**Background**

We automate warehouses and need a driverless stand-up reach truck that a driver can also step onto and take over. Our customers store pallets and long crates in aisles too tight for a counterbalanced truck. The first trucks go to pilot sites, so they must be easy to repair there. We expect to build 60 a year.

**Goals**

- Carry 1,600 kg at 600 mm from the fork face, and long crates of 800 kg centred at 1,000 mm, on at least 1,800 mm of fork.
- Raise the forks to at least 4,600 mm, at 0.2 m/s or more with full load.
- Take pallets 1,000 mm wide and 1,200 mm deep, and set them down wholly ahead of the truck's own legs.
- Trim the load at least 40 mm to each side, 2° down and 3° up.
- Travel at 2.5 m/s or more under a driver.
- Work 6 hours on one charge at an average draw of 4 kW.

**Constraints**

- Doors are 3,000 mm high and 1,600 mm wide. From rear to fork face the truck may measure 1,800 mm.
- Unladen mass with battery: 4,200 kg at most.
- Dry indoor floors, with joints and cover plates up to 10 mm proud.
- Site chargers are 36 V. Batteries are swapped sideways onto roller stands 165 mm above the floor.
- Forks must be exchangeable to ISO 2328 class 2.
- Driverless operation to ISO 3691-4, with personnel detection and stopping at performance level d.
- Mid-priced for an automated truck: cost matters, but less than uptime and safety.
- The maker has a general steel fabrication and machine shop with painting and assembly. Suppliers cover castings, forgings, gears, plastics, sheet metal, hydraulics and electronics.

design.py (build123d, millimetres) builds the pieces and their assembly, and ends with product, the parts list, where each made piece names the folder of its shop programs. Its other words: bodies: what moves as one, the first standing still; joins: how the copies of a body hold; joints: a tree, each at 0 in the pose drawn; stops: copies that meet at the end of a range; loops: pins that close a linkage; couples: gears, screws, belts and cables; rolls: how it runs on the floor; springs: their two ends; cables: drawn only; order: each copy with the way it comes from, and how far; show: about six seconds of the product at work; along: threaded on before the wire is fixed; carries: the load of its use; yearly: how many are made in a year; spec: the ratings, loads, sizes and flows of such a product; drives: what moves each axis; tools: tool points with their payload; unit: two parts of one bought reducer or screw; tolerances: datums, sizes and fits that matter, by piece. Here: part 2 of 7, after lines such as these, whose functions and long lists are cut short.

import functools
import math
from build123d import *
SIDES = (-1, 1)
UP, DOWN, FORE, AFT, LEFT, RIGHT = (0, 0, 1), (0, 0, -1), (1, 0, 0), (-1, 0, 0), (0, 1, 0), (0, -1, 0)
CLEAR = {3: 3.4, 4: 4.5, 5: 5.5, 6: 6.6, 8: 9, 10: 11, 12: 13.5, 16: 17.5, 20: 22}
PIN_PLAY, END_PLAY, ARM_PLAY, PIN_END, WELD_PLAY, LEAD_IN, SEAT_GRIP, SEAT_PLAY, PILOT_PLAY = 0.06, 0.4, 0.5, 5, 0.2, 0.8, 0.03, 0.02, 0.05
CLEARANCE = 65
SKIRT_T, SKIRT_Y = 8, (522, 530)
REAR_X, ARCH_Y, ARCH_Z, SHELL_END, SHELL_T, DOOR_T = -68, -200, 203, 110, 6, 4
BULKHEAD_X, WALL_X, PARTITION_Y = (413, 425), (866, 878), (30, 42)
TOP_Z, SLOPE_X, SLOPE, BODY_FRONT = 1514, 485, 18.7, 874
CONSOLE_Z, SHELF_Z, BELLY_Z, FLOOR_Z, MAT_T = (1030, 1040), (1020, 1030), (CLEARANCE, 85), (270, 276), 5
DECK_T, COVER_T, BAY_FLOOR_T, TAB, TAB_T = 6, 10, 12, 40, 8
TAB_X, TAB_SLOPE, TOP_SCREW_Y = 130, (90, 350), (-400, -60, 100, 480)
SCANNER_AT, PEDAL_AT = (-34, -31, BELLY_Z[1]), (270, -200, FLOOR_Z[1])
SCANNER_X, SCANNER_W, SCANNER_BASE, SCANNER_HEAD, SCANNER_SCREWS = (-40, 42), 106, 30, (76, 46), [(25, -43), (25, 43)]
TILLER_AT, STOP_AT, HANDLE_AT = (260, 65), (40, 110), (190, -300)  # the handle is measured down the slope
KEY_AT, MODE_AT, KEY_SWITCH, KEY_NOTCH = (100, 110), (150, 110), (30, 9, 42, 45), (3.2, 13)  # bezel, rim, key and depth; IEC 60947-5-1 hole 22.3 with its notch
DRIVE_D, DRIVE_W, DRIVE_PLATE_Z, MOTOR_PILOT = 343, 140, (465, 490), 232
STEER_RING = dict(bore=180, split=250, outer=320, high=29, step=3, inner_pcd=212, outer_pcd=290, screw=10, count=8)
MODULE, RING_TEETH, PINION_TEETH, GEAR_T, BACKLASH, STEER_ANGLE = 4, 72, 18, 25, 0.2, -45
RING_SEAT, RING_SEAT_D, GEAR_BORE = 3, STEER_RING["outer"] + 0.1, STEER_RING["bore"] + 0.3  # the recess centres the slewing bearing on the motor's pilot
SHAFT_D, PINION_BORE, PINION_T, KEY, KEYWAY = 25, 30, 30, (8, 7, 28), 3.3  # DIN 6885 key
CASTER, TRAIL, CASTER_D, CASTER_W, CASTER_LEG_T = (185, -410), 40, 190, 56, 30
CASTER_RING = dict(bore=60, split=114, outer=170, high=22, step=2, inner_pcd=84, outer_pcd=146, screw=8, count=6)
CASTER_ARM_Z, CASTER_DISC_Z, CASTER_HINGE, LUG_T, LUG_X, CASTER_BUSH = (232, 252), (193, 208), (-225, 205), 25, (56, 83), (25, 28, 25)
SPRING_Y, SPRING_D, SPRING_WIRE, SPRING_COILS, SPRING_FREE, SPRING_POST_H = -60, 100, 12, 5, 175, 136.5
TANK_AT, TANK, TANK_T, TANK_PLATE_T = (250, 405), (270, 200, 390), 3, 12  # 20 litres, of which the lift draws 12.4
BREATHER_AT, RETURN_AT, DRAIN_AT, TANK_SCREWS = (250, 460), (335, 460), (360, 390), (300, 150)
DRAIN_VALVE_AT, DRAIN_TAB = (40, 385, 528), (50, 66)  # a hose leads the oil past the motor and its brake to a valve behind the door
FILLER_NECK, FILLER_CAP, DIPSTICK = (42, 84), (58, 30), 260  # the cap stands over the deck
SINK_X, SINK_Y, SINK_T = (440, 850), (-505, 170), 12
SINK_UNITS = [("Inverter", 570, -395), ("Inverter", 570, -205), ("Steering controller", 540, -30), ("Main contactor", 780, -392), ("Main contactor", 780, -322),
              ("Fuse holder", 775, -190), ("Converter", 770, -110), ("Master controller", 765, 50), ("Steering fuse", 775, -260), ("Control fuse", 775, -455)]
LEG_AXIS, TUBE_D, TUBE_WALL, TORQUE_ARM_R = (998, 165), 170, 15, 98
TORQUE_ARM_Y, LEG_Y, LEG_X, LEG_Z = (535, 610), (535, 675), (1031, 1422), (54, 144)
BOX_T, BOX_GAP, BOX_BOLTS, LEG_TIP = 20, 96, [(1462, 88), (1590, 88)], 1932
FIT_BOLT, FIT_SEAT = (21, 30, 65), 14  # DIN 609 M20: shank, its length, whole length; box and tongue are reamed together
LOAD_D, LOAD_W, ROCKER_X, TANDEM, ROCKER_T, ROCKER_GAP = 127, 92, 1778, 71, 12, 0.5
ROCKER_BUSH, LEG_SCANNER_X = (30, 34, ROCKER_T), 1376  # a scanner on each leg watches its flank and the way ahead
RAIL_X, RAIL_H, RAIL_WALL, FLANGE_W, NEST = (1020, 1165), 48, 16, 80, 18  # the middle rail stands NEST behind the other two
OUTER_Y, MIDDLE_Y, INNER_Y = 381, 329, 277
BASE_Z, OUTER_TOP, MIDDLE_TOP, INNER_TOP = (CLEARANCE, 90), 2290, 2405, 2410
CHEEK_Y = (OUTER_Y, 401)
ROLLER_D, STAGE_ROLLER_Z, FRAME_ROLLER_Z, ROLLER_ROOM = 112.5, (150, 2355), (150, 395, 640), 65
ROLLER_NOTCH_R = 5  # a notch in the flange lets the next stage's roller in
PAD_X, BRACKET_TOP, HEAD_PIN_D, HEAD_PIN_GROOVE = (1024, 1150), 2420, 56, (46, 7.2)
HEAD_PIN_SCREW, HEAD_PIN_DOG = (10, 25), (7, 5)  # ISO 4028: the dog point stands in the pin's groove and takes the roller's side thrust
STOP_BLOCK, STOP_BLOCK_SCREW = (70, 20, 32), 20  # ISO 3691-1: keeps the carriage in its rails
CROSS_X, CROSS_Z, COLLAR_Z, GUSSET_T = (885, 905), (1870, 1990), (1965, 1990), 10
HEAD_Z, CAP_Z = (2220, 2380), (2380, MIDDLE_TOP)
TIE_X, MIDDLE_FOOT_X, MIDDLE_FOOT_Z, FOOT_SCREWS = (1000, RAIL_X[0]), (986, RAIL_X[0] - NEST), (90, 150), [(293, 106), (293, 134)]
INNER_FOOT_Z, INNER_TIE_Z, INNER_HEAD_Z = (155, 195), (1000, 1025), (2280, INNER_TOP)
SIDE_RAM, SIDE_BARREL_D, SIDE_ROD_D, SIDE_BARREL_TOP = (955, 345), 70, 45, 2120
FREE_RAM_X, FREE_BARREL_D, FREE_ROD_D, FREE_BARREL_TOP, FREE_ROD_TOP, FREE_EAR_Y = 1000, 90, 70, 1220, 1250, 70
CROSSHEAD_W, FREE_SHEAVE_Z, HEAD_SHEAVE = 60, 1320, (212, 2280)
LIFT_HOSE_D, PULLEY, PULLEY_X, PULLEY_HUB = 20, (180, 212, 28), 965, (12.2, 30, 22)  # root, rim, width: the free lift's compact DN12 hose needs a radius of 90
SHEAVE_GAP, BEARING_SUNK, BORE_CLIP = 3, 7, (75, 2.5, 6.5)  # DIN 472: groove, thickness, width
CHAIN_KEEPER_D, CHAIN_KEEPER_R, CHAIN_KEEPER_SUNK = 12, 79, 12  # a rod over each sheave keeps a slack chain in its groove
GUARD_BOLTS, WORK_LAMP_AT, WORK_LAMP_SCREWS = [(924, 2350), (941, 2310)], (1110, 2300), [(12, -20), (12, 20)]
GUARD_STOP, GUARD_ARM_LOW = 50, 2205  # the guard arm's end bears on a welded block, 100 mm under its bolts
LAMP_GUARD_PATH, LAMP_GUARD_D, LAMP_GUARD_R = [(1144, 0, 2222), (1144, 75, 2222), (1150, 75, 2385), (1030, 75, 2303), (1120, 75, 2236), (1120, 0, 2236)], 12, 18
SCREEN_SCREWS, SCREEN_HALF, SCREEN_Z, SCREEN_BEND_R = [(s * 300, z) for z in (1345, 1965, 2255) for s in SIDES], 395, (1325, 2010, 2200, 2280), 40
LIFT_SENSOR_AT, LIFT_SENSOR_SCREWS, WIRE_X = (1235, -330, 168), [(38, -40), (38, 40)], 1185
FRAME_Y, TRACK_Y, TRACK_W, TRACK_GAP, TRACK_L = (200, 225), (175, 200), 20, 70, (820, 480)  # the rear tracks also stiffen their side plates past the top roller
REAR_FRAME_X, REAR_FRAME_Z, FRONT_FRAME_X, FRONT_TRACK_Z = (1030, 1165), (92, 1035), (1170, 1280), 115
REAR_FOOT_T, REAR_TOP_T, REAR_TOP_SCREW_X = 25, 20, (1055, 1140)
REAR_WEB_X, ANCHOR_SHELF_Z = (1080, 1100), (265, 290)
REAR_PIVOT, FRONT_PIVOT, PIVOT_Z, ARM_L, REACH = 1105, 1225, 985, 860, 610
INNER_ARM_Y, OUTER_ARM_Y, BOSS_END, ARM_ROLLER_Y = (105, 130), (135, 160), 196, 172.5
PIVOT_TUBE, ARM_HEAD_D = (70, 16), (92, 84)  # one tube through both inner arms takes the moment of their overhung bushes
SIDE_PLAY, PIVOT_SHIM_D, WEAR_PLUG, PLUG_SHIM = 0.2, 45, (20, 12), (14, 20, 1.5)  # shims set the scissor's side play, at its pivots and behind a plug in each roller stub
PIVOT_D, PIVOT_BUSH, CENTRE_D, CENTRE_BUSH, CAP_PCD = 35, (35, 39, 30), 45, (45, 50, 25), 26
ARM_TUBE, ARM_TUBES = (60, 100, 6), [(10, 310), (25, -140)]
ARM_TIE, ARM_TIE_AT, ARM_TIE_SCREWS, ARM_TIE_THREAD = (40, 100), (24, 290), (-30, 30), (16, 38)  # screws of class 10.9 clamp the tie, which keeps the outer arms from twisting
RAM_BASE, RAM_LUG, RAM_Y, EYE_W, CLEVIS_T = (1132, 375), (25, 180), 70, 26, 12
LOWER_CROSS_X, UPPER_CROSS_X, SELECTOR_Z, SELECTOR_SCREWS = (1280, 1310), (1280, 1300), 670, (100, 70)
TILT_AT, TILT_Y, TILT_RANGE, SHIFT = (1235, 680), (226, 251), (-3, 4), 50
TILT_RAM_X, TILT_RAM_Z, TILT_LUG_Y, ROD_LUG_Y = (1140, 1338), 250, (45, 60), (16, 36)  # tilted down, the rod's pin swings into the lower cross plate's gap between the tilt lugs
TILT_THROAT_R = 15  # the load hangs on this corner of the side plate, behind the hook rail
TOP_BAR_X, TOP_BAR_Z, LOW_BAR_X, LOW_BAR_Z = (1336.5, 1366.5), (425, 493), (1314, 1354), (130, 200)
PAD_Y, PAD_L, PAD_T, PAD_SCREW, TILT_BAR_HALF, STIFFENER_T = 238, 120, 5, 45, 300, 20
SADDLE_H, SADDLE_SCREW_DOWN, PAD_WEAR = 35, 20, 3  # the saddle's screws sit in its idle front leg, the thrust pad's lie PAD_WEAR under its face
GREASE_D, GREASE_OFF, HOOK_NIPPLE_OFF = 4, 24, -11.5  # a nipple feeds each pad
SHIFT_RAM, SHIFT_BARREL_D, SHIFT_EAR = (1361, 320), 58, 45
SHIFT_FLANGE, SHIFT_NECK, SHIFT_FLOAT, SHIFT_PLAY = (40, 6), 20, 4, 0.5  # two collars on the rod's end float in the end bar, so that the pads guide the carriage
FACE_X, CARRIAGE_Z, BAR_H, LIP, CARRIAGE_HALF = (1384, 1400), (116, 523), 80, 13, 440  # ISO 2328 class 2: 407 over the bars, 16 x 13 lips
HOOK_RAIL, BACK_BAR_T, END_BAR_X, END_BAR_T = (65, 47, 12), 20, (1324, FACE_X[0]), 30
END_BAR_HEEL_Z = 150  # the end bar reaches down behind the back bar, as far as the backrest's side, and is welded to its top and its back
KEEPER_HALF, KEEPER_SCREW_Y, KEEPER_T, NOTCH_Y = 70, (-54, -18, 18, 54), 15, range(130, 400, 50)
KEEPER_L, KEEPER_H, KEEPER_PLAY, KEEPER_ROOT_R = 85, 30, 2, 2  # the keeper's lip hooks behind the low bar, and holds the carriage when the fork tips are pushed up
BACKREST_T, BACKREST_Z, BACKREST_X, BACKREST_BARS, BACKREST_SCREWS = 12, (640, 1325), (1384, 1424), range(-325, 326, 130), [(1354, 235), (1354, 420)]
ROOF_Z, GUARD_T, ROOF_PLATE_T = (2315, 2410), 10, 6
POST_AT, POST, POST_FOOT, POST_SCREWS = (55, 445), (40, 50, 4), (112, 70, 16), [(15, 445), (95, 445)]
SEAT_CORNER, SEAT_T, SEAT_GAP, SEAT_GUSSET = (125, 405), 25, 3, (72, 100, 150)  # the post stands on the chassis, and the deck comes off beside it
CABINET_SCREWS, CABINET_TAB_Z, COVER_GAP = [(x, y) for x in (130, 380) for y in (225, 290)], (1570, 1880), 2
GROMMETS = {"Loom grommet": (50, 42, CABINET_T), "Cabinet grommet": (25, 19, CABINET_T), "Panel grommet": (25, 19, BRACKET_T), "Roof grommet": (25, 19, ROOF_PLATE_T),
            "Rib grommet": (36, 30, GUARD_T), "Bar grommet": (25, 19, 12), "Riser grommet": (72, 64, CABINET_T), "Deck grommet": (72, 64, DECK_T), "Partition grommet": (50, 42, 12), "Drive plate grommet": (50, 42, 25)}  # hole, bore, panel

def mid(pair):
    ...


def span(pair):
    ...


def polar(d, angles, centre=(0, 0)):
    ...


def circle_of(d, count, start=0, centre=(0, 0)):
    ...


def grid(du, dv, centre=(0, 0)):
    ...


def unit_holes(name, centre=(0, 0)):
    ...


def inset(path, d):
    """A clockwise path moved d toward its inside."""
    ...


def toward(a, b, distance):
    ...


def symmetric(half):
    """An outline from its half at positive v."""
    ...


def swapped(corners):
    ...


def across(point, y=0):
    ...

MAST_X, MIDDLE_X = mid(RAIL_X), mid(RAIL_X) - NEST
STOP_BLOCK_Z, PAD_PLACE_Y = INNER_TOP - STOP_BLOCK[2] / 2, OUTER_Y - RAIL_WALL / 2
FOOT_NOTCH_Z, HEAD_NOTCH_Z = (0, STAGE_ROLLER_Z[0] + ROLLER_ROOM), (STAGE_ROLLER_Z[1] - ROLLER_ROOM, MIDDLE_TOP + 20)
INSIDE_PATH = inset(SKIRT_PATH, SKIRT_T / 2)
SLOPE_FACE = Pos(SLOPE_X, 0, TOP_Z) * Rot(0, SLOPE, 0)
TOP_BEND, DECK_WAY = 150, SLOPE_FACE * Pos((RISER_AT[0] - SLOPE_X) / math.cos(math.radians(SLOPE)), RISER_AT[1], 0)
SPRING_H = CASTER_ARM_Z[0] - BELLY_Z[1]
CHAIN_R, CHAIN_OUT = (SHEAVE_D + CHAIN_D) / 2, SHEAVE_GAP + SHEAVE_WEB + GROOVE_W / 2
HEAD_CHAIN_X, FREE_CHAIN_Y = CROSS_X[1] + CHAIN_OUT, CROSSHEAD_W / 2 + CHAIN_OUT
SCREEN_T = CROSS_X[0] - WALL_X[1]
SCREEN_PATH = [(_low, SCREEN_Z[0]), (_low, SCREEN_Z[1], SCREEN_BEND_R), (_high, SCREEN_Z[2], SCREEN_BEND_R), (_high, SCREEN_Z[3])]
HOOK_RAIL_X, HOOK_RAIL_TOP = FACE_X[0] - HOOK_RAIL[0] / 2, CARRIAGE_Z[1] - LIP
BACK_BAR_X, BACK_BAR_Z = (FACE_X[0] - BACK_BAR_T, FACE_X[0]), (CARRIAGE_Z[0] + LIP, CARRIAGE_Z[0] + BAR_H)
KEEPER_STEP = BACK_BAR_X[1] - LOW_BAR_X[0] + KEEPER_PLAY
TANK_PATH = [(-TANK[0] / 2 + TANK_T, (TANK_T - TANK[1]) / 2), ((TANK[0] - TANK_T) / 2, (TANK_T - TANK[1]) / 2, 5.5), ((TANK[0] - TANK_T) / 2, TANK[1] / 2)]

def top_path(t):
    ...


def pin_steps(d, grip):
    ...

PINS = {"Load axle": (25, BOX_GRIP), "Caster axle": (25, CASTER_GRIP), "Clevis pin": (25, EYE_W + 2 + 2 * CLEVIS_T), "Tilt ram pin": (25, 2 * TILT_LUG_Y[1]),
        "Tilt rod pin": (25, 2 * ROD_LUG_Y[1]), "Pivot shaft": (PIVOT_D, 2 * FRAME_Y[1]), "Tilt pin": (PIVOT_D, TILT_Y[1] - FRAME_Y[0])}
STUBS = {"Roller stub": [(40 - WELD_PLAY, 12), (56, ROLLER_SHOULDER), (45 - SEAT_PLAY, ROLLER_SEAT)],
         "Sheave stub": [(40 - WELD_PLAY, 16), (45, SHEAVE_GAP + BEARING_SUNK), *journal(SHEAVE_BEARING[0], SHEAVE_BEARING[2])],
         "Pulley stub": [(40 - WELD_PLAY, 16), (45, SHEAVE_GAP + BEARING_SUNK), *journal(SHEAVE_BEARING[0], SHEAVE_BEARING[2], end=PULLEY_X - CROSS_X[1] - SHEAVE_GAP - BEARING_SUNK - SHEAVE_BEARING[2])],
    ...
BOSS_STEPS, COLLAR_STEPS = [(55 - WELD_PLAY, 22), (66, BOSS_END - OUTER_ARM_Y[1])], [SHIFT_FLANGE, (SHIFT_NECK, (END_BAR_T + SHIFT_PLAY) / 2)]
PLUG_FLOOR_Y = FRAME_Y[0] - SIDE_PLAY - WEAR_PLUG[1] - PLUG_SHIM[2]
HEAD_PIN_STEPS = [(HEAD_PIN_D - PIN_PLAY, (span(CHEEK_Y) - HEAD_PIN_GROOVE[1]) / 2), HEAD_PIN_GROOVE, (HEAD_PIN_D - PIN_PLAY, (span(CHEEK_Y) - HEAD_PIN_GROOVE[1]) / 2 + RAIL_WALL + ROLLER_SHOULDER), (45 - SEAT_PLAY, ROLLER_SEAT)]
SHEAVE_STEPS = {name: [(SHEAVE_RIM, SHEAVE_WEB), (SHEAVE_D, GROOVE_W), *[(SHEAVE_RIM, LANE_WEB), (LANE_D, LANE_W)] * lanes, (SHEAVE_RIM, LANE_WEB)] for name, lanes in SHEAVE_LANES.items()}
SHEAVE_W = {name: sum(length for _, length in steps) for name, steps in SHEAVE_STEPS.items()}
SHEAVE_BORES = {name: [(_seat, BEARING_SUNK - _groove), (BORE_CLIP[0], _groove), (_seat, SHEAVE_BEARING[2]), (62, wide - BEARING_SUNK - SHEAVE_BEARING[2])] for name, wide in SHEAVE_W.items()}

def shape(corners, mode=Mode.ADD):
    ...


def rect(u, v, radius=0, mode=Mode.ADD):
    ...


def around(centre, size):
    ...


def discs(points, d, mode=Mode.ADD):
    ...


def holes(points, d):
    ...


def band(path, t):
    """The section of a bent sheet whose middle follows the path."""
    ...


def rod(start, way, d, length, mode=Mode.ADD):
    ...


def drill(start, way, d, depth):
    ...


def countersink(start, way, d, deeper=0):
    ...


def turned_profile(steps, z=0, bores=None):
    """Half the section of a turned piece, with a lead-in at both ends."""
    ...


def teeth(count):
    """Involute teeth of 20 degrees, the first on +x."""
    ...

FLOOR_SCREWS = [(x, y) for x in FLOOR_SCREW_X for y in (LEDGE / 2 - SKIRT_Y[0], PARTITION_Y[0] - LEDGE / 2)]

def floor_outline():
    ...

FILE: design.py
def make_floor_plate():
    with BuildPart() as part:
        with BuildSketch():
            shape(floor_outline())
            holes(FLOOR_SCREWS, CLEAR[6])
            holes([(PEDAL_AT[0] + s * 75, PEDAL_AT[1]) for s in SIDES], 6)
            holes([(PEDAL_AT[0] + 50, PEDAL_AT[1])], 14)
        extrude(amount=span(FLOOR_Z))
    return part.part


def make_floor_mat():
    with BuildPart() as part:
        with BuildSketch():
            shape(floor_outline())
            holes(FLOOR_SCREWS, 12)
            rect(around(PEDAL_AT[0], 176), around(PEDAL_AT[1], 116), 8, Mode.SUBTRACT)
        extrude(amount=MAT_T)
    return part.part


def make_back_pad():
    with BuildPart() as part:
        with BuildSketch(Plane.XZ):
            rect((110, 390), (850, 1440), 40)
        extrude(amount=-25)
    return part.part


def make_cover_tab():
    with BuildPart() as part:
        with BuildSketch():
            Rectangle(TAB, TAB)
            holes([(0, 0)], 6)
        extrude(amount=-TAB_T)
    return part.part


def top_screws(s):
    """The places of a top cover's screws on its underside."""
    y = s * (SKIRT_Y[0] - TAB / 2)
    return [Pos(TAB_X + 40, y, TOP_Z), *(SLOPE_FACE * Pos(u, y, 0) for u in TAB_SLOPE), *(Pos(mid(BULKHEAD_X), v, TOP_Z) for v in TOP_SCREW_Y if v * s > 0)]


def make_deck():
    edge = inset(INSIDE_PATH, -SHELL_T)
    with BuildPart() as part:
        with BuildSketch(Plane.XZ):
            band(top_path(DECK_T), DECK_T)
        extrude(amount=-SKIRT_Y[1])
        with BuildSketch():
            shape([(edge[3][0], PARTITION_Y[0]), *edge[3:5], (900, edge[5][1]), (900, PARTITION_Y[0])])
            holes(CABINET_SCREWS, 6)
            rect((-100, SEAT_CORNER[0] + SEAT_GAP), (SEAT_CORNER[1] - SEAT_GAP, 600), 10 + SEAT_GAP, Mode.SUBTRACT)
            holes([TILLER_AT, STOP_AT, KEY_AT, MODE_AT], 22.3)
            for x, y in (KEY_AT, MODE_AT):
                rect(around(x, KEY_NOTCH[0]), (y, y + KEY_NOTCH[1]), mode=Mode.SUBTRACT)
            holes([BREATHER_AT], FILLER_CAP[0] + 4)
        extrude(amount=TOP_Z + DECK_T, mode=Mode.INTERSECT)
        with Locations(*top_screws(1)):
            Cylinder(CLEAR[6] / 2, 3 * DECK_T, mode=Mode.SUBTRACT)
        with Locations(DECK_WAY):
            Cylinder(GROMMETS["Deck grommet"][0] / 2, 3 * DECK_T, mode=Mode.SUBTRACT)
    return part.part


def make_post_seat():
    """Fills the left shell's rear corner, level with its edge"""
    (x, y), corner = SEAT_CORNER, INSIDE_PATH[4]
    with BuildPart() as part:
        with BuildSketch():
            shape([toward(corner, INSIDE_PATH[3], SHELL_END - 8), corner, (x, corner[1]), (x, y, 10), (-10, y)])
            holes(POST_SCREWS, 12)
        extrude(amount=-SEAT_T)
    return part.part


def make_seat_gusset():
    _, wide, high = SEAT_GUSSET
    with BuildPart() as part:
        with BuildSketch(Plane.YZ):
            shape([(0, 0), (-wide, 0), (-wide, -12), (-12, -high), (0, -high)])
        extrude(amount=GUSSET_T)
    return part.part


def make_console_cover():
    edge = inset(INSIDE_PATH, -SHELL_T)
    with BuildPart() as part:
        with BuildSketch(Plane.XZ.offset(1 - PARTITION_Y[0])):
            band(top_path(COVER_T), COVER_T)
        extrude(amount=SKIRT_Y[1] + PARTITION_Y[0])
        with BuildSketch():
            end = toward(edge[1], edge[2], SHELL_END)
            shape([(900, edge[0][1]), edge[1], end, (end[0] + 45, end[1] + 10, 10), (90, -465, 60), (BULKHEAD_X[0] - 14, -465, 60), (BULKHEAD_X[0] - 14, PARTITION_Y[0]), (900, PARTITION_Y[0])])
        extrude(amount=TOP_Z + COVER_T, mode=Mode.INTERSECT)
        with Locations(*top_screws(-1)):
            Cylinder(CLEAR[6] / 2, 3 * COVER_T, mode=Mode.SUBTRACT)
        with Locations(SLOPE_FACE * Pos(*HANDLE_AT, 0)):
            Cylinder(22.3 / 2, 3 * COVER_T, mode=Mode.SUBTRACT)
    return part.part


def make_heat_sink():
    with BuildPart() as part:
        with BuildSketch():
            rect(SINK_X, SINK_Y, 5)
            holes(grid(span(SINK_X) - 24, span(SINK_Y) - 24, (mid(SINK_X), mid(SINK_Y))), CLEAR[8])
            holes([p for name, *centre in SINK_UNITS for p in unit_holes(name, centre)], 6)
        extrude(amount=SINK_T)
    return part.part


# ================================================================ Oil tank
def make_tank_wall():
    with BuildPart() as part:
        with BuildSketch():
            band(TANK_PATH, TANK_T)
        extrude(amount=TANK[2])
    return part.part


def on_tank(point):
    return (point[0] - TANK_AT[0], point[1] - TANK_AT[1])


def make_tank_floor():
    with BuildPart() as part:
        with BuildSketch():
            RectangleRounded(TANK_SCREWS[0] + 22, TANK[1] + 14, 8)
            holes(grid(*TANK_SCREWS), CLEAR[8])
            holes([(0, 0), on_tank(RETURN_AT)], 33)
            holes([on_tank(DRAIN_AT)], 18)
        extrude(amount=TANK_PLATE_T)
    return part.part


def make_tank_lid():
    with BuildPart() as part:
        with BuildSketch():
            RectangleRounded(TANK[0] + 10, TANK[1] + 10, 8)
            holes([on_tank(BREATHER_AT)], 33)
        extrude(amount=TANK_PLATE_T)
    return part.part


def make_drain_tab():
    with BuildPart() as part:
        with BuildSketch(Plane.YZ):
            half, top = DRAIN_TAB[0] / 2, DRIVE_PLATE_Z[1] + DRAIN_TAB[1]
            shape([(-half, DRIVE_PLATE_Z[1]), (half, DRIVE_PLATE_Z[1]), (half, top, 15), (-half, top, 15)])
            holes([(0, DRAIN_VALVE_AT[2])], 22.3)
        extrude(amount=TAB_T)
    return part.part


# ================================================================ Steering gears and caster
def ring_holes(ring, circle, centre=(0, 0)):
    return circle_of(ring[circle], ring["count"], 180 / ring["count"], centre)


def make_ring_gear():
    with BuildPart() as part:
        with BuildSketch():
            teeth(RING_TEETH)
            holes([(0, 0)], GEAR_BORE)
            holes(ring_holes(STEER_RING, "inner_pcd"), CLEAR[10])
        extrude(amount=GEAR_T)
    return part.part


def make_pinion():
    with BuildPart() as part:
        with BuildSketch():
            teeth(PINION_TEETH)
            holes([(0, 0)], PINION_BORE)
            rect((0, PINION_BORE / 2 + KEYWAY), around(0, KEY[0]), mode=Mode.SUBTRACT)
        extrude(amount=PINION_T)
    return part.part


def make_caster_arm():
    with BuildPart() as part:
        with BuildSketch():
            rect(around(0, 180), (-88, SPRING_Y - CASTER[1] + 55), 40)
            holes(ring_holes(CASTER_RING, "outer_pcd"), 8)
            holes([(0, SPRING_Y - CASTER[1])], 22)
        extrude(amount=span(CASTER_ARM_Z))
    return part.part


def make_caster_arm_lug():
    with BuildPart() as part:
        with BuildSketch(Plane.YZ):
            high = CASTER_ARM_Z[0] - CASTER_HINGE[1]
            shape([(-45, high), (-24, -26, 20), (24, -26, 20), (45, high)])
            holes([(0, 0)], CASTER_BUSH[1])
        extrude(amount=LUG_T / 2, both=True)
    return part.part


def make_caster_post():
    with BuildPart() as part:
        with BuildSketch(Plane.YZ):
            low = BELLY_Z[1] - CASTER_HINGE[1]
            shape([(-24, low), (60, low), (24, 24, 20), (-24, 24, 20)])
            holes([(0, 0)], 25)
        extrude(amount=LUG_T / 2, both=True)
    return part.part


def make_caster_disc():
    with BuildPart() as part:
        with BuildSketch():
            Circle(CASTER_RING["split"] / 2 + 2)
            holes(ring_holes(CASTER_RING, "inner_pcd"), 8)
        extrude(amount=span(CASTER_DISC_Z))
    return part.part


def make_caster_leg():
    with BuildPart() as part:
        with BuildSketch(Plane.XZ):
            high = CASTER_DISC_Z[0] - CASTER_D / 2
            shape([(TRAIL - 52, high), (-36, -32, 28), (28, -32, 28), (TRAIL + 52, high)])
            holes([(0, 0)], 25)
        extrude(amount=CASTER_LEG_T / 2, both=True)
    return part.part


def make_spring_post():
    with BuildPart() as part:
        Cylinder(SPRING_D / 2 - SPRING_WIRE - 4, SPRING_POST_H, align=(Align.CENTER, Align.CENTER, Align.MIN))
        drill((0, 0, SPRING_POST_H), DOWN, 16, 36)
    return part.part


def make_caster_spring():
    with BuildPart() as part:
        with BuildSketch():
            Circle(SPRING_D / 2)
            holes([(0, 0)], SPRING_D - 2 * SPRING_WIRE)
        extrude(amount=SPRING_H)
    return part.part


# ================================================================ Turned pieces
def make_pin(name):
    steps = pin_steps(*PINS[name])
    with BuildPart() as part:
        with BuildSketch(Plane.XZ):
            shape(turned_profile(steps, -sum(length for _, length in steps) / 2))
        revolve(axis=Axis.Z)
    return part.part


def make_stub(name):
    steps, arms = STUBS[name], {"Inner arm stub": INNER_ARM_Y[1], "Outer arm stub": OUTER_ARM_Y[1]}
    with BuildPart() as part:
        with BuildSketch(Plane.XZ):
            shape(turned_profile(steps, -steps[0][1]))
        revolve(axis=Axis.Z)
        if name == "Centre stub":
            for p in circle_of(CAP_PCD, 3):
                drill((*p, steps[1][1] + steps[2][1]), DOWN, 8, 20)
        if name == "Pulley stub":
            drill((0, 0, PULLEY_X - CROSS_X[1]), DOWN, 12, 26)
        if name in arms:
            drill((0, 0, PLUG_FLOOR_Y - arms[name]), UP, WEAR_PLUG[0] + 0.2, WEAR_PLUG[1])
    return part.part


def make_boss():
    with BuildPart() as part:
        with BuildSketch(Plane.XZ):
            shape(turned_profile(BOSS_STEPS, -BOSS_STEPS[0][1], [(PIVOT_BUSH[1], BOSS_STEPS[0][1] + BOSS_STEPS[1][1])]))
        revolve(axis=Axis.Z)
    return part.part


def make_wear_plug():
    """Slides, greased, on the frame's side plate"""
    with BuildPart() as part:
        with BuildSketch(Plane.XZ):
            shape(turned_profile([WEAR_PLUG]))
        revolve(axis=Axis.Z)
    return part.part


def make_shift_collar():
    with BuildPart() as part:
        with BuildSketch(Plane.XZ):
            shape(turned_profile(COLLAR_STEPS))
        revolve(axis=Axis.Z)
        drill((0, 0, 0), UP, CLEAR[12], END_BAR_T)
    return part.part


def make_head_roller_pin():
    """Goes in from outside once the stages hang in the mast; a dog point set screw in its groove keeps it"""
    with BuildPart() as part:
        with BuildSketch(Plane.XZ):
            shape(turned_profile(HEAD_PIN_STEPS))
        revolve(axis=Axis.Z)
        drill((0, 0, 0), UP, 10, 20)  # takes a puller
    return part.part


def make_sheave(name):
    """One groove for the leaf chain, and one for each hose or cable beside it"""
    with BuildPart() as part:
        with BuildSketch(Plane.XZ):
            shape(turned_profile(SHEAVE_STEPS[name], 0, SHEAVE_BORES[name]))
        revolve(axis=Axis.Z)
    return part.part


# ================================================================ Straddle legs
def make_cross_tube():
    with BuildPart() as part:
        with BuildSketch():
            Circle(TUBE_D / 2)
            holes([(0, 0)], TUBE_D - 2 * TUBE_WALL)
        extrude(amount=TORQUE_ARM_Y[0] - CHEEK_Y[1])
    return part.part


def make_torque_arm():
    with BuildPart() as part:
        with BuildSketch(Plane.XZ):
            discs([LEG_AXIS], 2 * TORQUE_ARM_R)
            shape([LEG_AXIS, polar(2 * TORQUE_ARM_R, [71], LEG_AXIS)[0], (1320, LEG_Z[1] + 14), (1320, LEG_Z[1]), (LEG_AXIS[0], LEG_Z[1])])
            rect(LEG_X, LEG_Z, mode=Mode.SUBTRACT)
        extrude(amount=span(TORQUE_ARM_Y) / 2, both=True)
    return part.part


def leg_outline(tongue=BOX_GAP):
    return symmetric([(LEG_X[0], span(LEG_Y) / 2), (LEG_X[1], span(LEG_Y) / 2), (LEG_X[1], tongue / 2), (BOX_BOLTS[1][0] + 32, tongue / 2)])


def make_leg_bar():
    """Its tongue is milled to seat the wheel box"""
    with BuildPart() as part:
        with BuildSketch(Plane.XY.offset(LEG_Z[0])):
            shape(leg_outline())
        extrude(amount=span(LEG_Z))
        for x, z in BOX_BOLTS:
            drill((x, -BOX_GAP / 2, z), LEFT, 20, BOX_GAP)
            for s in SIDES:
                drill((x, s * BOX_GAP / 2, z), (0, -s, 0), FIT_BOLT[0], FIT_SEAT)
        for _, v in SCANNER_SCREWS:
            drill((LEG_SCANNER_X + v, 0, LEG_Z[1]), DOWN, 6, 18)
    return part.part


def make_box_side():
    with BuildPart() as part:
        with BuildSketch(Plane.XZ):
            shape([(LEG_X[1] + 3, LEG_Z[0]), (1605, LEG_Z[0], 20), (1640, 22, 20), (LEG_TIP, 22, 38), (LEG_TIP, 132, 42), (1615, 132, 20), (1600, 122, 20), (LEG_X[1] + 3, 122)])
            holes(BOX_BOLTS, FIT_BOLT[0])
            holes([(ROCKER_X + d, LOAD_D / 2) for d in (-TANDEM, 0, TANDEM)], 35)
        extrude(amount=BOX_T / 2, both=True)
    return part.part


def make_box_nose():
    with BuildPart() as part:
        with BuildSketch(Plane.YZ):
            rect(around(0, BOX_GAP), (45, 95))
        extrude(amount=10)
    return part.part


def make_rocker():
    with BuildPart() as part:
        with BuildSketch():
            RectangleRounded(2 * TANDEM + 70, 80, 26)
            holes([(0, 0)], ROCKER_BUSH[1])
            holes([(s * TANDEM, 0) for s in SIDES], 25)
        extrude(amount=ROCKER_T / 2, both=True)
        for s in SIDES:
            drill((s * TANDEM, 0, 0), (s, 0, 0), 6, 35)
    return part.part


# ================================================================ Mast
def channel(w, h, wall):
    shape([(-w / 2, 0), (w / 2, 0), (w / 2, h), (w / 2 - wall, h), (w / 2 - wall, wall), (wall - w / 2, wall), (wall - w / 2, h), (-w / 2, h)])


def make_outer_rail():
    with BuildPart() as part:
        with BuildSketch():
            channel(span(RAIL_X), RAIL_H, RAIL_WALL)
        extrude(amount=OUTER_TOP - BASE_Z[1])
    return part.part


def beam_section():
    x, y, t = span(RAIL_X) / 2, FLANGE_W / 2, RAIL_WALL
    return symmetric([(-x, y), (t - x, y), (t - x, t / 2), (x - t, t / 2), (x - t, y), (x, y)])


def roller_notch(flange, half, z):
    """Takes one half (+1: the left) out of the front (+1) or the rear flange."""
    with BuildSketch(Plane.YZ.offset(flange * (span(RAIL_X) - RAIL_WALL) / 2), mode=Mode.PRIVATE) as notch:
        add(Pos(half * (RAIL_WALL + FLANGE_W) / 2, mid(z)) * RectangleRounded(FLANGE_W, span(z), ROLLER_NOTCH_R, mode=Mode.PRIVATE))
    extrude(notch.sketch, amount=RAIL_WALL / 2, both=True, mode=Mode.SUBTRACT)


def make_middle_rail(side):
    with BuildPart() as part:
        with BuildSketch(Plane.XY.offset(BASE_Z[1])):
            shape(beam_section())
        extrude(amount=MIDDLE_TOP - BASE_Z[1])
        roller_notch(1, side, FOOT_NOTCH_Z)
        roller_notch(1, -side, HEAD_NOTCH_Z)
        for z in STAGE_ROLLER_Z:
            drill((NEST, -RAIL_WALL / 2, z), LEFT, 40, RAIL_WALL)
        for y, z in FOOT_SCREWS:
            drill((-span(RAIL_X) / 2, side * (y - MIDDLE_Y + RAIL_WALL / 2), z), FORE, 10, RAIL_WALL)
    return part.part


def make_inner_rail(side):
    with BuildPart() as part:
        with BuildSketch(Plane.XY.offset(BASE_Z[1])):
            shape(beam_section())
        extrude(amount=INNER_TOP - BASE_Z[1])
        roller_notch(-1, side, FOOT_NOTCH_Z)
        drill((-NEST, -RAIL_WALL / 2, STAGE_ROLLER_Z[0]), LEFT, 40, RAIL_WALL)
        for s in SIDES:
            drill((s * STOP_BLOCK_SCREW, -RAIL_WALL / 2, STOP_BLOCK_Z), LEFT, 12, RAIL_WALL)
    return part.part


def make_carriage_stop():
    with BuildPart() as part:
        with BuildSketch():
            RectangleRounded(STOP_BLOCK[0], STOP_BLOCK[2], 3)
            holes([(s * STOP_BLOCK_SCREW, 0) for s in SIDES], CLEAR[12])
        extrude(amount=STOP_BLOCK[1])
    return part.part


def make_roller_pad():
    """Carries the outer rail's web up to its head roller"""
    with BuildPart() as part:
        with BuildSketch(Plane.XZ):
            rect(PAD_X, (OUTER_TOP, INNER_TOP))
            holes([(MIDDLE_X, STAGE_ROLLER_Z[1])], HEAD_PIN_D)
        extrude(amount=RAIL_WALL / 2, both=True)
    return part.part


def make_mast_base():
    with BuildPart() as part:
        with BuildSketch():
            shape(symmetric([(WALL_X[1], OUTER_Y), (RAIL_X[1], OUTER_Y), (RAIL_X[1], FRAME_Y[1] + 5), (RAIL_X[0] + 2, FRAME_Y[1] + 5, 6)]))
            holes([(SIDE_RAM[0], s * SIDE_RAM[1]) for s in SIDES], CLEAR[12])
        extrude(amount=span(BASE_Z))
    return part.part


def make_mast_cheek():
    with BuildPart() as part:
        with BuildSketch(Plane.XZ):
            shape([(WALL_X[1], CLEARANCE), (1152, CLEARANCE), (1152, 1095, 50), (1010, 1095, 40), (965, 1015, 80), (WALL_X[1], 965)])
        extrude(amount=span(CHEEK_Y) / 2, both=True)
    return part.part


def make_mast_crossbar():
    with BuildPart() as part:
        with BuildSketch(Plane.YZ):
            rect(around(0, 770), CROSS_Z)
            holes(SCREEN_SCREWS[2:4], 6)
        extrude(amount=span(CROSS_X))
    return part.part


def make_mast_collar():
    """Ties the crossbar to the left outer rail, steadies the lift cylinder and anchors the chain; the right one lies turned over."""
    with BuildPart() as part:
        with BuildSketch():
            pass_x, pass_y = MIDDLE_FOOT_X[1] - 2, OUTER_Y - RAIL_WALL - 1  # the middle rail slides by
            shape([(CROSS_X[1], 250), (944, 250, 10), (944, 299, 5), (970, 299), (984, 310), (pass_x, 330), (pass_x, pass_y), (RAIL_X[0], pass_y), (RAIL_X[0], OUTER_Y), (1110, OUTER_Y), (1110, 395),
                   (RAIL_X[0], 412), (CROSS_X[0], 412, 10), (CROSS_X[0], 385), (CROSS_X[1], 385)])
            holes([SIDE_RAM], SIDE_BARREL_D + 1)
            holes([(HEAD_CHAIN_X, HEAD_SHEAVE[0] + CHAIN_R)], CLEAR[16])
        extrude(amount=span(COLLAR_Z) / 2, both=True)
    return part.part


def make_collar_gusset():
    with BuildPart() as part:
        with BuildSketch(Plane.XZ):
            shape([(900, 0), (1060, 0), (1060, 85, 8), (RAIL_X[0], 85), (900, 12)])
        extrude(amount=GUSSET_T / 2, both=True)
    return part.part


def make_guard_bracket():
    front = RAIL_X[1] - 8
    with BuildPart() as part:
        with BuildSketch(Plane.XZ):
            shape([(888, 2385, 8), (985, 2392), (1000, BRACKET_TOP, 10), (front + 15, BRACKET_TOP, 15), (front + 15, 2370, 10), (front, 2350, 10), (front, 2170, 15), (1030, 2170), (888, 2215, 15)])
            holes(GUARD_BOLTS, 16)
            holes([(WORK_LAMP_AT[0] + u, WORK_LAMP_AT[1] + v) for u, v in WORK_LAMP_SCREWS], 6)
            holes([(MIDDLE_X, STAGE_ROLLER_Z[1])], HEAD_PIN_D)
        extrude(amount=span(CHEEK_Y) / 2, both=True)
        drill((MIDDLE_X, 0, BRACKET_TOP), DOWN, HEAD_PIN_SCREW[0], BRACKET_TOP - STAGE_ROLLER_Z[1])
    return part.part


def make_guard_stop():
    with BuildPart() as part:
        with BuildSketch(Plane.XZ):
            rect((0, GUARD_STOP), (0, GUARD_STOP))
        extrude(amount=GUARD_T / 2, both=True)
    return part.part


def make_lamp_guard(side):
    with BuildPart() as part:
        with BuildLine() as line:
            FilletPolyline([(x, side * y, z) for x, y, z in LAMP_GUARD_PATH], radius=LAMP_GUARD_R)
        with BuildSketch(Plane(LAMP_GUARD_PATH[0], z_dir=LEFT)):
            Circle(LAMP_GUARD_D / 2)
        sweep(path=line.wire())
    return part.part


def make_mast_screen():
    """Keeps the operator's hands out of the mast, from the console up to the roof"""
    with BuildPart() as part:
        with BuildSketch(Plane.XZ):
            band(SCREEN_PATH, SCREEN_T)
        extrude(amount=SCREEN_HALF, both=True)
        with BuildSketch(Plane.YZ):
            rect(around(0, 2 * SCREEN_HALF), (SCREEN_Z[0], SCREEN_Z[3]), 15)
            holes(SCREEN_SCREWS, 8)
        extrude(amount=CROSS_X[0], mode=Mode.INTERSECT)
    return part.part


def make_sensor_shelf():
    with BuildPart() as part:
        with BuildSketch():
            x, y, _ = LIFT_SENSOR_AT
            shape([(RAIL_X[1], -OUTER_Y), (x + 52, -OUTER_Y, 8), (x + 52, y + 50, 8), (RAIL_X[1] + 8, y + 50, 8), (RAIL_X[1] + 8, RAIL_H - OUTER_Y - 3), (RAIL_X[1], RAIL_H - OUTER_Y - 3)])
            holes([(x + u, y + v) for u, v in LIFT_SENSOR_SCREWS], 6)
        extrude(amount=-10)
    return part.part


def make_middle_head():
    with BuildPart() as part:
        with BuildSketch(Plane.YZ):
            shape(swapped(symmetric([(HEAD_Z[1] + 10, 255), (HEAD_Z[1], 265), (HEAD_Z[1], 376), (HEAD_Z[1] - 60, 376, 15), (HEAD_Z[0], 290, 30)])))
            holes([(s * HEAD_SHEAVE[0], HEAD_SHEAVE[1]) for s in SIDES], 40)
            holes([(s * HEAD_SHEAVE[0], HEAD_SHEAVE[1] + CHAIN_KEEPER_R) for s in SIDES], CHAIN_KEEPER_D + WELD_PLAY)
        extrude(amount=span(CROSS_X))
    return part.part


def make_middle_cap():
    with BuildPart() as part:
        with BuildSketch():
            flange, y = MIDDLE_FOOT_X[1], around(MIDDLE_Y - RAIL_WALL / 2, FLANGE_W)
            shape([(CROSS_X[0], 376), (985, 376, 15), (flange, y[1]), (flange, y[0]), (CROSS_X[1] + 3, y[0], 5), (CROSS_X[1] + 3, 270), (CROSS_X[0], 270)])
            holes([SIDE_RAM], CLEAR[16])
        extrude(amount=span(CAP_Z) / 2, both=True)
    return part.part


def make_middle_foot():
    with BuildPart() as part:
        with BuildSketch(Plane.YZ):
            rect(around(0, 616), MIDDLE_FOOT_Z, 4)
        extrude(amount=span(MIDDLE_FOOT_X))
        for y, z in FOOT_SCREWS:
            for s in SIDES:
                countersink((0, s * y, z), FORE, 10)
    return part.part


def make_inner_foot():
    with BuildPart() as part:
        with BuildSketch():
            shape(symmetric([(CROSS_X[1] + 4, 195, 12), (960, 195, 10), (994, 240, 10), (994, INNER_Y - 7), (RAIL_X[0], INNER_Y - 7), (RAIL_X[0], 60, 10), (1046, 30, 10)]))
            holes([(HEAD_CHAIN_X, s * (HEAD_SHEAVE[0] - CHAIN_R)) for s in SIDES], CLEAR[16])
            holes([(FREE_RAM_X, 0)], 30)
        extrude(amount=span(INNER_FOOT_Z))
    return part.part


def make_inner_tie():
    with BuildPart() as part:
        with BuildSketch():
            shape(symmetric([(920, 70, 10), (964, 70, 8), (997, 96, 10), (997, INNER_Y - 7), (RAIL_X[0], INNER_Y - 7), (RAIL_X[0], FRAME_Y[1]), (RAIL_X[0] + 5, FRAME_Y[1] - 5)]))
            discs([(FREE_RAM_X, 0)], FREE_BARREL_D + 22)
            holes([(FREE_RAM_X, 0)], FREE_BARREL_D + 1)
            holes([(FREE_RAM_X - CHAIN_R, s * FREE_CHAIN_Y) for s in SIDES], CLEAR[16])
            holes([(FREE_RAM_X, s * FREE_EAR_Y) for s in SIDES], 12)
        extrude(amount=span(INNER_TIE_Z))
    return part.part

def make_inner_head():
    with BuildPart() as part:
        with BuildSketch(Plane.YZ):
            rect(around(0, 2 * INNER_Y - 14), INNER_HEAD_Z, 4)
        extrude(amount=span(TIE_X))
    return part.part


def make_crosshead():
    high = FREE_SHEAVE_Z - FREE_ROD_TOP
    top = high + CHAIN_KEEPER_R + 18
    with BuildPart() as part:
        with BuildSketch(Plane.XZ):
            shape([(-38, 0), (38, 0), (38, high + 25, 25), (18, top, 12), (-18, top, 12), (-38, high + 25, 25)])
            holes([(0, high)], 40)
            holes([(0, high + CHAIN_KEEPER_R)], CHAIN_KEEPER_D + WELD_PLAY)
        extrude(amount=CROSSHEAD_W / 2, both=True)
        drill((0, 0, 0), UP, 25, 28)
        drill((38, 0, 15), AFT, 8, 30)
    return part.part


def make_chain_keeper():
    with BuildPart() as part:
        rod((0, 0, -CHAIN_KEEPER_SUNK), UP, CHAIN_KEEPER_D, CHAIN_KEEPER_SUNK + SHEAVE_GAP + SHEAVE_W["Narrow sheave"])
    return part.part


# ================================================================ Pantograph
def make_rear_side():
    with BuildPart() as part:
        with BuildSketch(Plane.XZ):
            rect(REAR_FRAME_X, REAR_FRAME_Z)
            holes([(MAST_X, z) for z in FRAME_ROLLER_Z], 40)
            holes([(REAR_PIVOT, PIVOT_Z)], PIVOT_D)
        extrude(amount=span(FRAME_Y) / 2, both=True)
        for x in REAR_TOP_SCREW_X:
            drill((x, 0, REAR_FRAME_Z[1]), DOWN, 10, 26)
        drill((REAR_PIVOT, 0, PIVOT_Z), UP, 8, REAR_FRAME_Z[1] - PIVOT_Z)
    return part.part


def make_track_bar(length):
    with BuildPart() as part:
        with BuildSketch():
            Rectangle(TRACK_W, span(TRACK_Y))
        extrude(amount=length)
    return part.part


def make_rear_foot():
    with BuildPart() as part:
        with BuildSketch():
            shape(symmetric([(REAR_FRAME_X[1], FRAME_Y[1]), (REAR_FRAME_X[0], FRAME_Y[1]), (REAR_FRAME_X[0], 130, 20), (1070, 100, 20)]))
        extrude(amount=-REAR_FOOT_T)
    return part.part


def make_rear_web():
    with BuildPart() as part:
        with BuildSketch(Plane.YZ):
            rect(around(0, 200), (REAR_FRAME_Z[0], RAM_BASE[1] + 40))
        extrude(amount=span(REAR_WEB_X))
    return part.part


def make_anchor_shelf():
    with BuildPart() as part:
        with BuildSketch():
            shape(symmetric([(REAR_WEB_X[0], 95), (1038, 80, 8), (1038, 50), (1064, 22, 10)]))
            holes([(FREE_RAM_X + CHAIN_R, s * FREE_CHAIN_Y) for s in SIDES], CLEAR[16])
        extrude(amount=span(ANCHOR_SHELF_Z))
    return part.part


def make_clevis_lug():
    with BuildPart() as part:
        with BuildSketch(Plane.XZ):
            back = REAR_WEB_X[1] - RAM_BASE[0]
            shape([(back, -30), (27, -30, 22), (27, 30, 22), (back, 30)])
            holes([(0, 0)], 25)
        extrude(amount=CLEVIS_T / 2, both=True)
    return part.part


def make_rear_top():
    with BuildPart() as part:
        with BuildSketch():
            nose, side, wire = WIRE_X + 14, FRAME_Y[1], LIFT_SENSOR_AT[1]
            shape([(REAR_FRAME_X[0], side), (REAR_FRAME_X[0], 150, 15), (1095, 112, 15), (1095, -112, 15), (REAR_FRAME_X[0], -150, 15), (REAR_FRAME_X[0], -side),
                   (RAIL_X[1] + 6, -side), (RAIL_X[1] + 6, wire - 16, 8), (nose, wire - 16, 8), (nose, side, 25)])
            holes([(x, s * mid(FRAME_Y)) for x in REAR_TOP_SCREW_X for s in SIDES], CLEAR[10])
            holes([(WIRE_X, wire)], 5)
        extrude(amount=REAR_TOP_T)
    return part.part


def arm_outline(head, bore):
    shape(swapped(symmetric([(ARM_L / 2, 42), (0, 76, 400), (-ARM_L / 2, 38)])))
    discs([(0, ARM_L / 2)], head)
    discs([(0, -ARM_L / 2)], 76)
    holes([(0, ARM_L / 2)], bore)
    holes([(0, -ARM_L / 2)], 40)


def make_inner_arm():
    with BuildPart() as part:
        with BuildSketch(Plane.XZ):
            arm_outline(ARM_HEAD_D[0], PIVOT_TUBE[0] + WELD_PLAY)
            holes([(0, 0)], 50)
            holes([RAM_LUG], 30)
        extrude(amount=span(INNER_ARM_Y) / 2, both=True)
    return part.part


def make_outer_arm():
    with BuildPart() as part:
        with BuildSketch(Plane.XZ):
            arm_outline(ARM_HEAD_D[1], 55)
            holes([(0, 0)], CENTRE_BUSH[1])
            holes([(0, s * ARM_L / 6) for s in SIDES], CLEAR[8])  # hold the arm down while the bush's seat is milled
            holes([(ARM_TIE_AT[0], ARM_TIE_AT[1] + d) for d in ARM_TIE_SCREWS], CLEAR[ARM_TIE_THREAD[0]])
        extrude(amount=span(OUTER_ARM_Y) / 2, both=True)
    return part.part


def make_arm_tube():
    w, h, wall = ARM_TUBE
    with BuildPart() as part:
        with BuildSketch(Plane.XZ):
            RectangleRounded(w, h, 2 * wall)
            RectangleRounded(w - 2 * wall, h - 2 * wall, wall, mode=Mode.SUBTRACT)
        extrude(amount=INNER_ARM_Y[0], both=True)
        drill((0, 0, h / 2), DOWN, 5, wall)  # vents the tube as it is welded
    return part.part


def make_pivot_tube():
    """Both bush seats are bored in line after welding."""
    d, wall = PIVOT_TUBE
    with BuildPart() as part:
        with BuildSketch():
            Circle(d / 2)
            holes([(0, 0)], d - 2 * wall)
        extrude(amount=BOSS_END, both=True)
        for s in SIDES:
            drill((0, 0, s * BOSS_END), (0, 0, -s), PIVOT_BUSH[1], PIVOT_BUSH[2] + 2)
    return part.part


def make_arm_tie():
    with BuildPart() as part:
        with BuildSketch(Plane.XZ):
            Rectangle(*ARM_TIE)
        extrude(amount=OUTER_ARM_Y[0], both=True)
        for s in SIDES:
            for z in ARM_TIE_SCREWS:
                drill((0, s * OUTER_ARM_Y[0], z), (0, -s, 0), *ARM_TIE_THREAD)
    return part.part


def make_centre_cap():
    with BuildPart() as part:
        with BuildSketch():
            Circle(38)
            holes(circle_of(CAP_PCD, 3), CLEAR[8])
        extrude(amount=6)
    return part.part


def make_front_side():
    with BuildPart() as part:
        with BuildSketch(Plane.XZ):
            shape([(FRONT_FRAME_X[0], 105, 8), (FRONT_FRAME_X[1], 105, 8), (FRONT_FRAME_X[1], PIVOT_Z + 44, 44), (FRONT_FRAME_X[0], PIVOT_Z + 44, 44)])
            holes([(FRONT_PIVOT, PIVOT_Z), TILT_AT], PIVOT_D)
        extrude(amount=span(FRAME_Y) / 2, both=True)
        drill((FRONT_PIVOT, 0, PIVOT_Z), UP, 8, 44)
        drill(across(TILT_AT), FORE, 8, FRONT_FRAME_X[1] - TILT_AT[0])
    return part.part


def make_lower_cross():
    with BuildPart() as part:
        with BuildSketch(Plane.YZ):
            shape(swapped(symmetric([(420, FRAME_Y[1] - 8), (LOW_BAR_Z[1] + 8, FRAME_Y[1] - 8), (LOW_BAR_Z[1] + 8, TILT_LUG_Y[0]), (TILT_RAM_Z + 45, TILT_LUG_Y[0], 20)])))
        extrude(amount=span(LOWER_CROSS_X))
    return part.part


def make_upper_cross():
    with BuildPart() as part:
        with BuildSketch(Plane.YZ):
            rect(around(0, 2 * FRAME_Y[1] - 16), around(SELECTOR_Z, 170))
            holes(grid(*SELECTOR_SCREWS, (0, SELECTOR_Z)), CLEAR[8])
            holes([(s * mid(FRAME_Y), TILT_AT[1]) for s in SIDES], 26)
        extrude(amount=span(UPPER_CROSS_X))
    return part.part


def make_tilt_lug():
    with BuildPart() as part:
        with BuildSketch(Plane.XZ):
            front = LOWER_CROSS_X[0] - TILT_RAM_X[0]
            shape([(-29, -29, 25), (front, -38), (front, 58), (-29, 27, 25)])
            holes([(0, 0)], 25)
        extrude(amount=span(TILT_LUG_Y) / 2, both=True)
    return part.part


# ================================================================ Tilt frame and sideshift carriage
def make_tilt_side():
    with BuildPart() as part:
        with BuildSketch(Plane.XZ):
            shape([(1178, 740, 10), (1285, 740, 25), (1312, 560, 30), (1312, 456, TILT_THROAT_R), (TOP_BAR_X[0], 456), (TOP_BAR_X[0], TOP_BAR_Z[0]), (TOP_BAR_X[1], TOP_BAR_Z[0]), (1397, 395, 10), (1397, 258, 10),
                   (LOW_BAR_X[1], 238), (LOW_BAR_X[1], LOW_BAR_Z[1]), (LOW_BAR_X[0], LOW_BAR_Z[1]), (LOW_BAR_X[0], LOW_BAR_Z[0]), (1285, LOW_BAR_Z[0], 15), (1232, 300, 100), (1215, 505, 10), (1178, 497, 8)])
            holes([TILT_AT], PIVOT_BUSH[1])
            holes([SHIFT_RAM], SHIFT_BARREL_D + 1)
            rect((SHIFT_RAM[0], FACE_X[1]), around(SHIFT_RAM[1], SHIFT_BARREL_D + 1), mode=Mode.SUBTRACT)
            holes([(SHIFT_RAM[0], SHIFT_RAM[1] + s * SHIFT_EAR) for s in SIDES], 10)
        extrude(amount=span(TILT_Y) / 2, both=True)
    return part.part


PAD_SCREW_Y, HOOK_NIPPLES = [s * PAD_Y + d * PAD_SCREW for s in SIDES for d in SIDES], [(s * PAD_Y, HOOK_NIPPLE_OFF) for s in SIDES]


def make_top_bar():
    with BuildPart() as part:
        with BuildSketch(Plane.XZ):
            Rectangle(span(TOP_BAR_X), span(TOP_BAR_Z))
        extrude(amount=TILT_BAR_HALF, both=True)
        for y in PAD_SCREW_Y:
            drill((span(TOP_BAR_X) / 2, y, span(TOP_BAR_Z) / 2 + PAD_T - SADDLE_SCREW_DOWN), AFT, 6, 18)
    return part.part


def make_low_bar():
    with BuildPart() as part:
        with BuildSketch(Plane.XZ):
            Rectangle(span(LOW_BAR_X), span(LOW_BAR_Z))
        extrude(amount=TILT_BAR_HALF, both=True)
        for y in PAD_SCREW_Y:
            drill((span(LOW_BAR_X) / 2, y, 0), AFT, 6, 18)
        for s in SIDES:
            drill((-span(LOW_BAR_X) / 2, s * (PAD_Y + GREASE_OFF), 0), FORE, 6, 12)
            drill((-span(LOW_BAR_X) / 2, s * (PAD_Y + GREASE_OFF), 0), FORE, GREASE_D, span(LOW_BAR_X))
    return part.part


def make_low_bar_stiffener():
    with BuildPart() as part:
        with BuildSketch():
            shape(symmetric([(0, 170), (-10, 170), (-18, 100, 40), (-44, 50, 40)]))
        extrude(amount=STIFFENER_T / 2, both=True)
    return part.part


def make_rod_lug():
    """A rib from the low bar to the top bar, so that the ram's thrust bends no weld"""
    with BuildPart() as part:
        with BuildSketch(Plane.XZ):
            shape([(LOW_BAR_X[0], LOW_BAR_Z[1]), (LOW_BAR_X[1], LOW_BAR_Z[1]), (1362, 234, 10), (1392, 258, 20), (1392, 330, 60), (TOP_BAR_X[1], TOP_BAR_Z[0]), (TOP_BAR_X[0], TOP_BAR_Z[0]),
                   (1333, 290, 20), (1309, 270, 20), (1309, 225, 20)])
            holes([(TILT_RAM_X[1], TILT_RAM_Z)], 25)
        extrude(amount=span(ROD_LUG_Y) / 2, both=True)
    return part.part


def make_saddle_pad():
    with BuildPart() as part:
        with BuildSketch(Plane.YZ):
            channel(span(TOP_BAR_X) + 2 * PAD_T, SADDLE_H, PAD_T)
        extrude(amount=PAD_L / 2, both=True)
        for s in SIDES:
            countersink((s * PAD_SCREW, -span(TOP_BAR_X) / 2 - PAD_T, SADDLE_SCREW_DOWN), LEFT, 6)
    return part.part


def make_thrust_pad():
    with BuildPart() as part:
        with BuildSketch():
            RectangleRounded(PAD_L, 56, 4)
            holes([(s * GREASE_OFF, 0) for s in SIDES], GREASE_D + 2)
        extrude(amount=BACK_BAR_X[0] - LOW_BAR_X[1])
        for s in SIDES:
            countersink((s * PAD_SCREW, 0, BACK_BAR_X[0] - LOW_BAR_X[1]), DOWN, 6, PAD_WEAR)
    return part.part


def make_upper_fork_bar():
    with BuildPart() as part:
        with BuildSketch(Plane.YZ):
            rect(around(0, 2 * CARRIAGE_HALF), (-BAR_H, 0))
            with Locations(*[(s * y, 0) for y in NOTCH_Y for s in SIDES]):
                RectangleRounded(16, 24, 3, mode=Mode.SUBTRACT)
        extrude(amount=span(FACE_X))
    return part.part


def make_lower_fork_bar():
    with BuildPart() as part:
        with BuildSketch(Plane.YZ):
            rect(around(0, 2 * CARRIAGE_HALF), (0, BAR_H))
        extrude(amount=span(FACE_X))
    return part.part


def make_hook_rail():
    with BuildPart() as part:
        with BuildSketch(Plane.YZ):
            channel(*HOOK_RAIL)
        extrude(amount=CARRIAGE_HALF, both=True)
        for p in unit_holes("Pallet camera") + HOOK_NIPPLES:
            drill((*p, 0), UP, 6, HOOK_RAIL[2])
    return part.part


def make_back_bar():
    with BuildPart() as part:
        with BuildSketch(Plane.XZ):
            Rectangle(BACK_BAR_T, span(BACK_BAR_Z))
        extrude(amount=CARRIAGE_HALF, both=True)
        for y in KEEPER_SCREW_Y:
            drill((0, y, -span(BACK_BAR_Z) / 2), UP, 10, 26)
    return part.part


def make_end_bar():
    top = HOOK_RAIL_TOP - HOOK_RAIL[1]
    with BuildPart() as part:
        with BuildSketch(Plane.XZ):
            shape([(END_BAR_X[0], END_BAR_HEEL_Z, 8), (BACK_BAR_X[0], END_BAR_HEEL_Z), (BACK_BAR_X[0], BACK_BAR_Z[1]), (END_BAR_X[1], BACK_BAR_Z[1]), (END_BAR_X[1], top), (END_BAR_X[0], top)])
            holes(BACKREST_SCREWS, 12)
            holes([SHIFT_RAM], SHIFT_NECK + 2 * SHIFT_FLOAT)
        extrude(amount=END_BAR_T / 2, both=True)
    return part.part


def make_keeper():
    """The carriage's lower hook lies between the forks' innermost places"""
    front, top = BACK_BAR_T / 2, KEEPER_H - KEEPER_T
    lip, rear = front - KEEPER_STEP, front - KEEPER_L
    with BuildPart() as part:
        with BuildSketch(Plane.XZ):
            shape([(rear, -KEEPER_T), (front, -KEEPER_T), (front, 0), (lip, 0, KEEPER_ROOT_R), (lip, top), (rear, top)])
        extrude(amount=KEEPER_HALF, both=True)
        for y in KEEPER_SCREW_Y:
            drill((0, y, 0), DOWN, CLEAR[10], KEEPER_T)
    return part.part
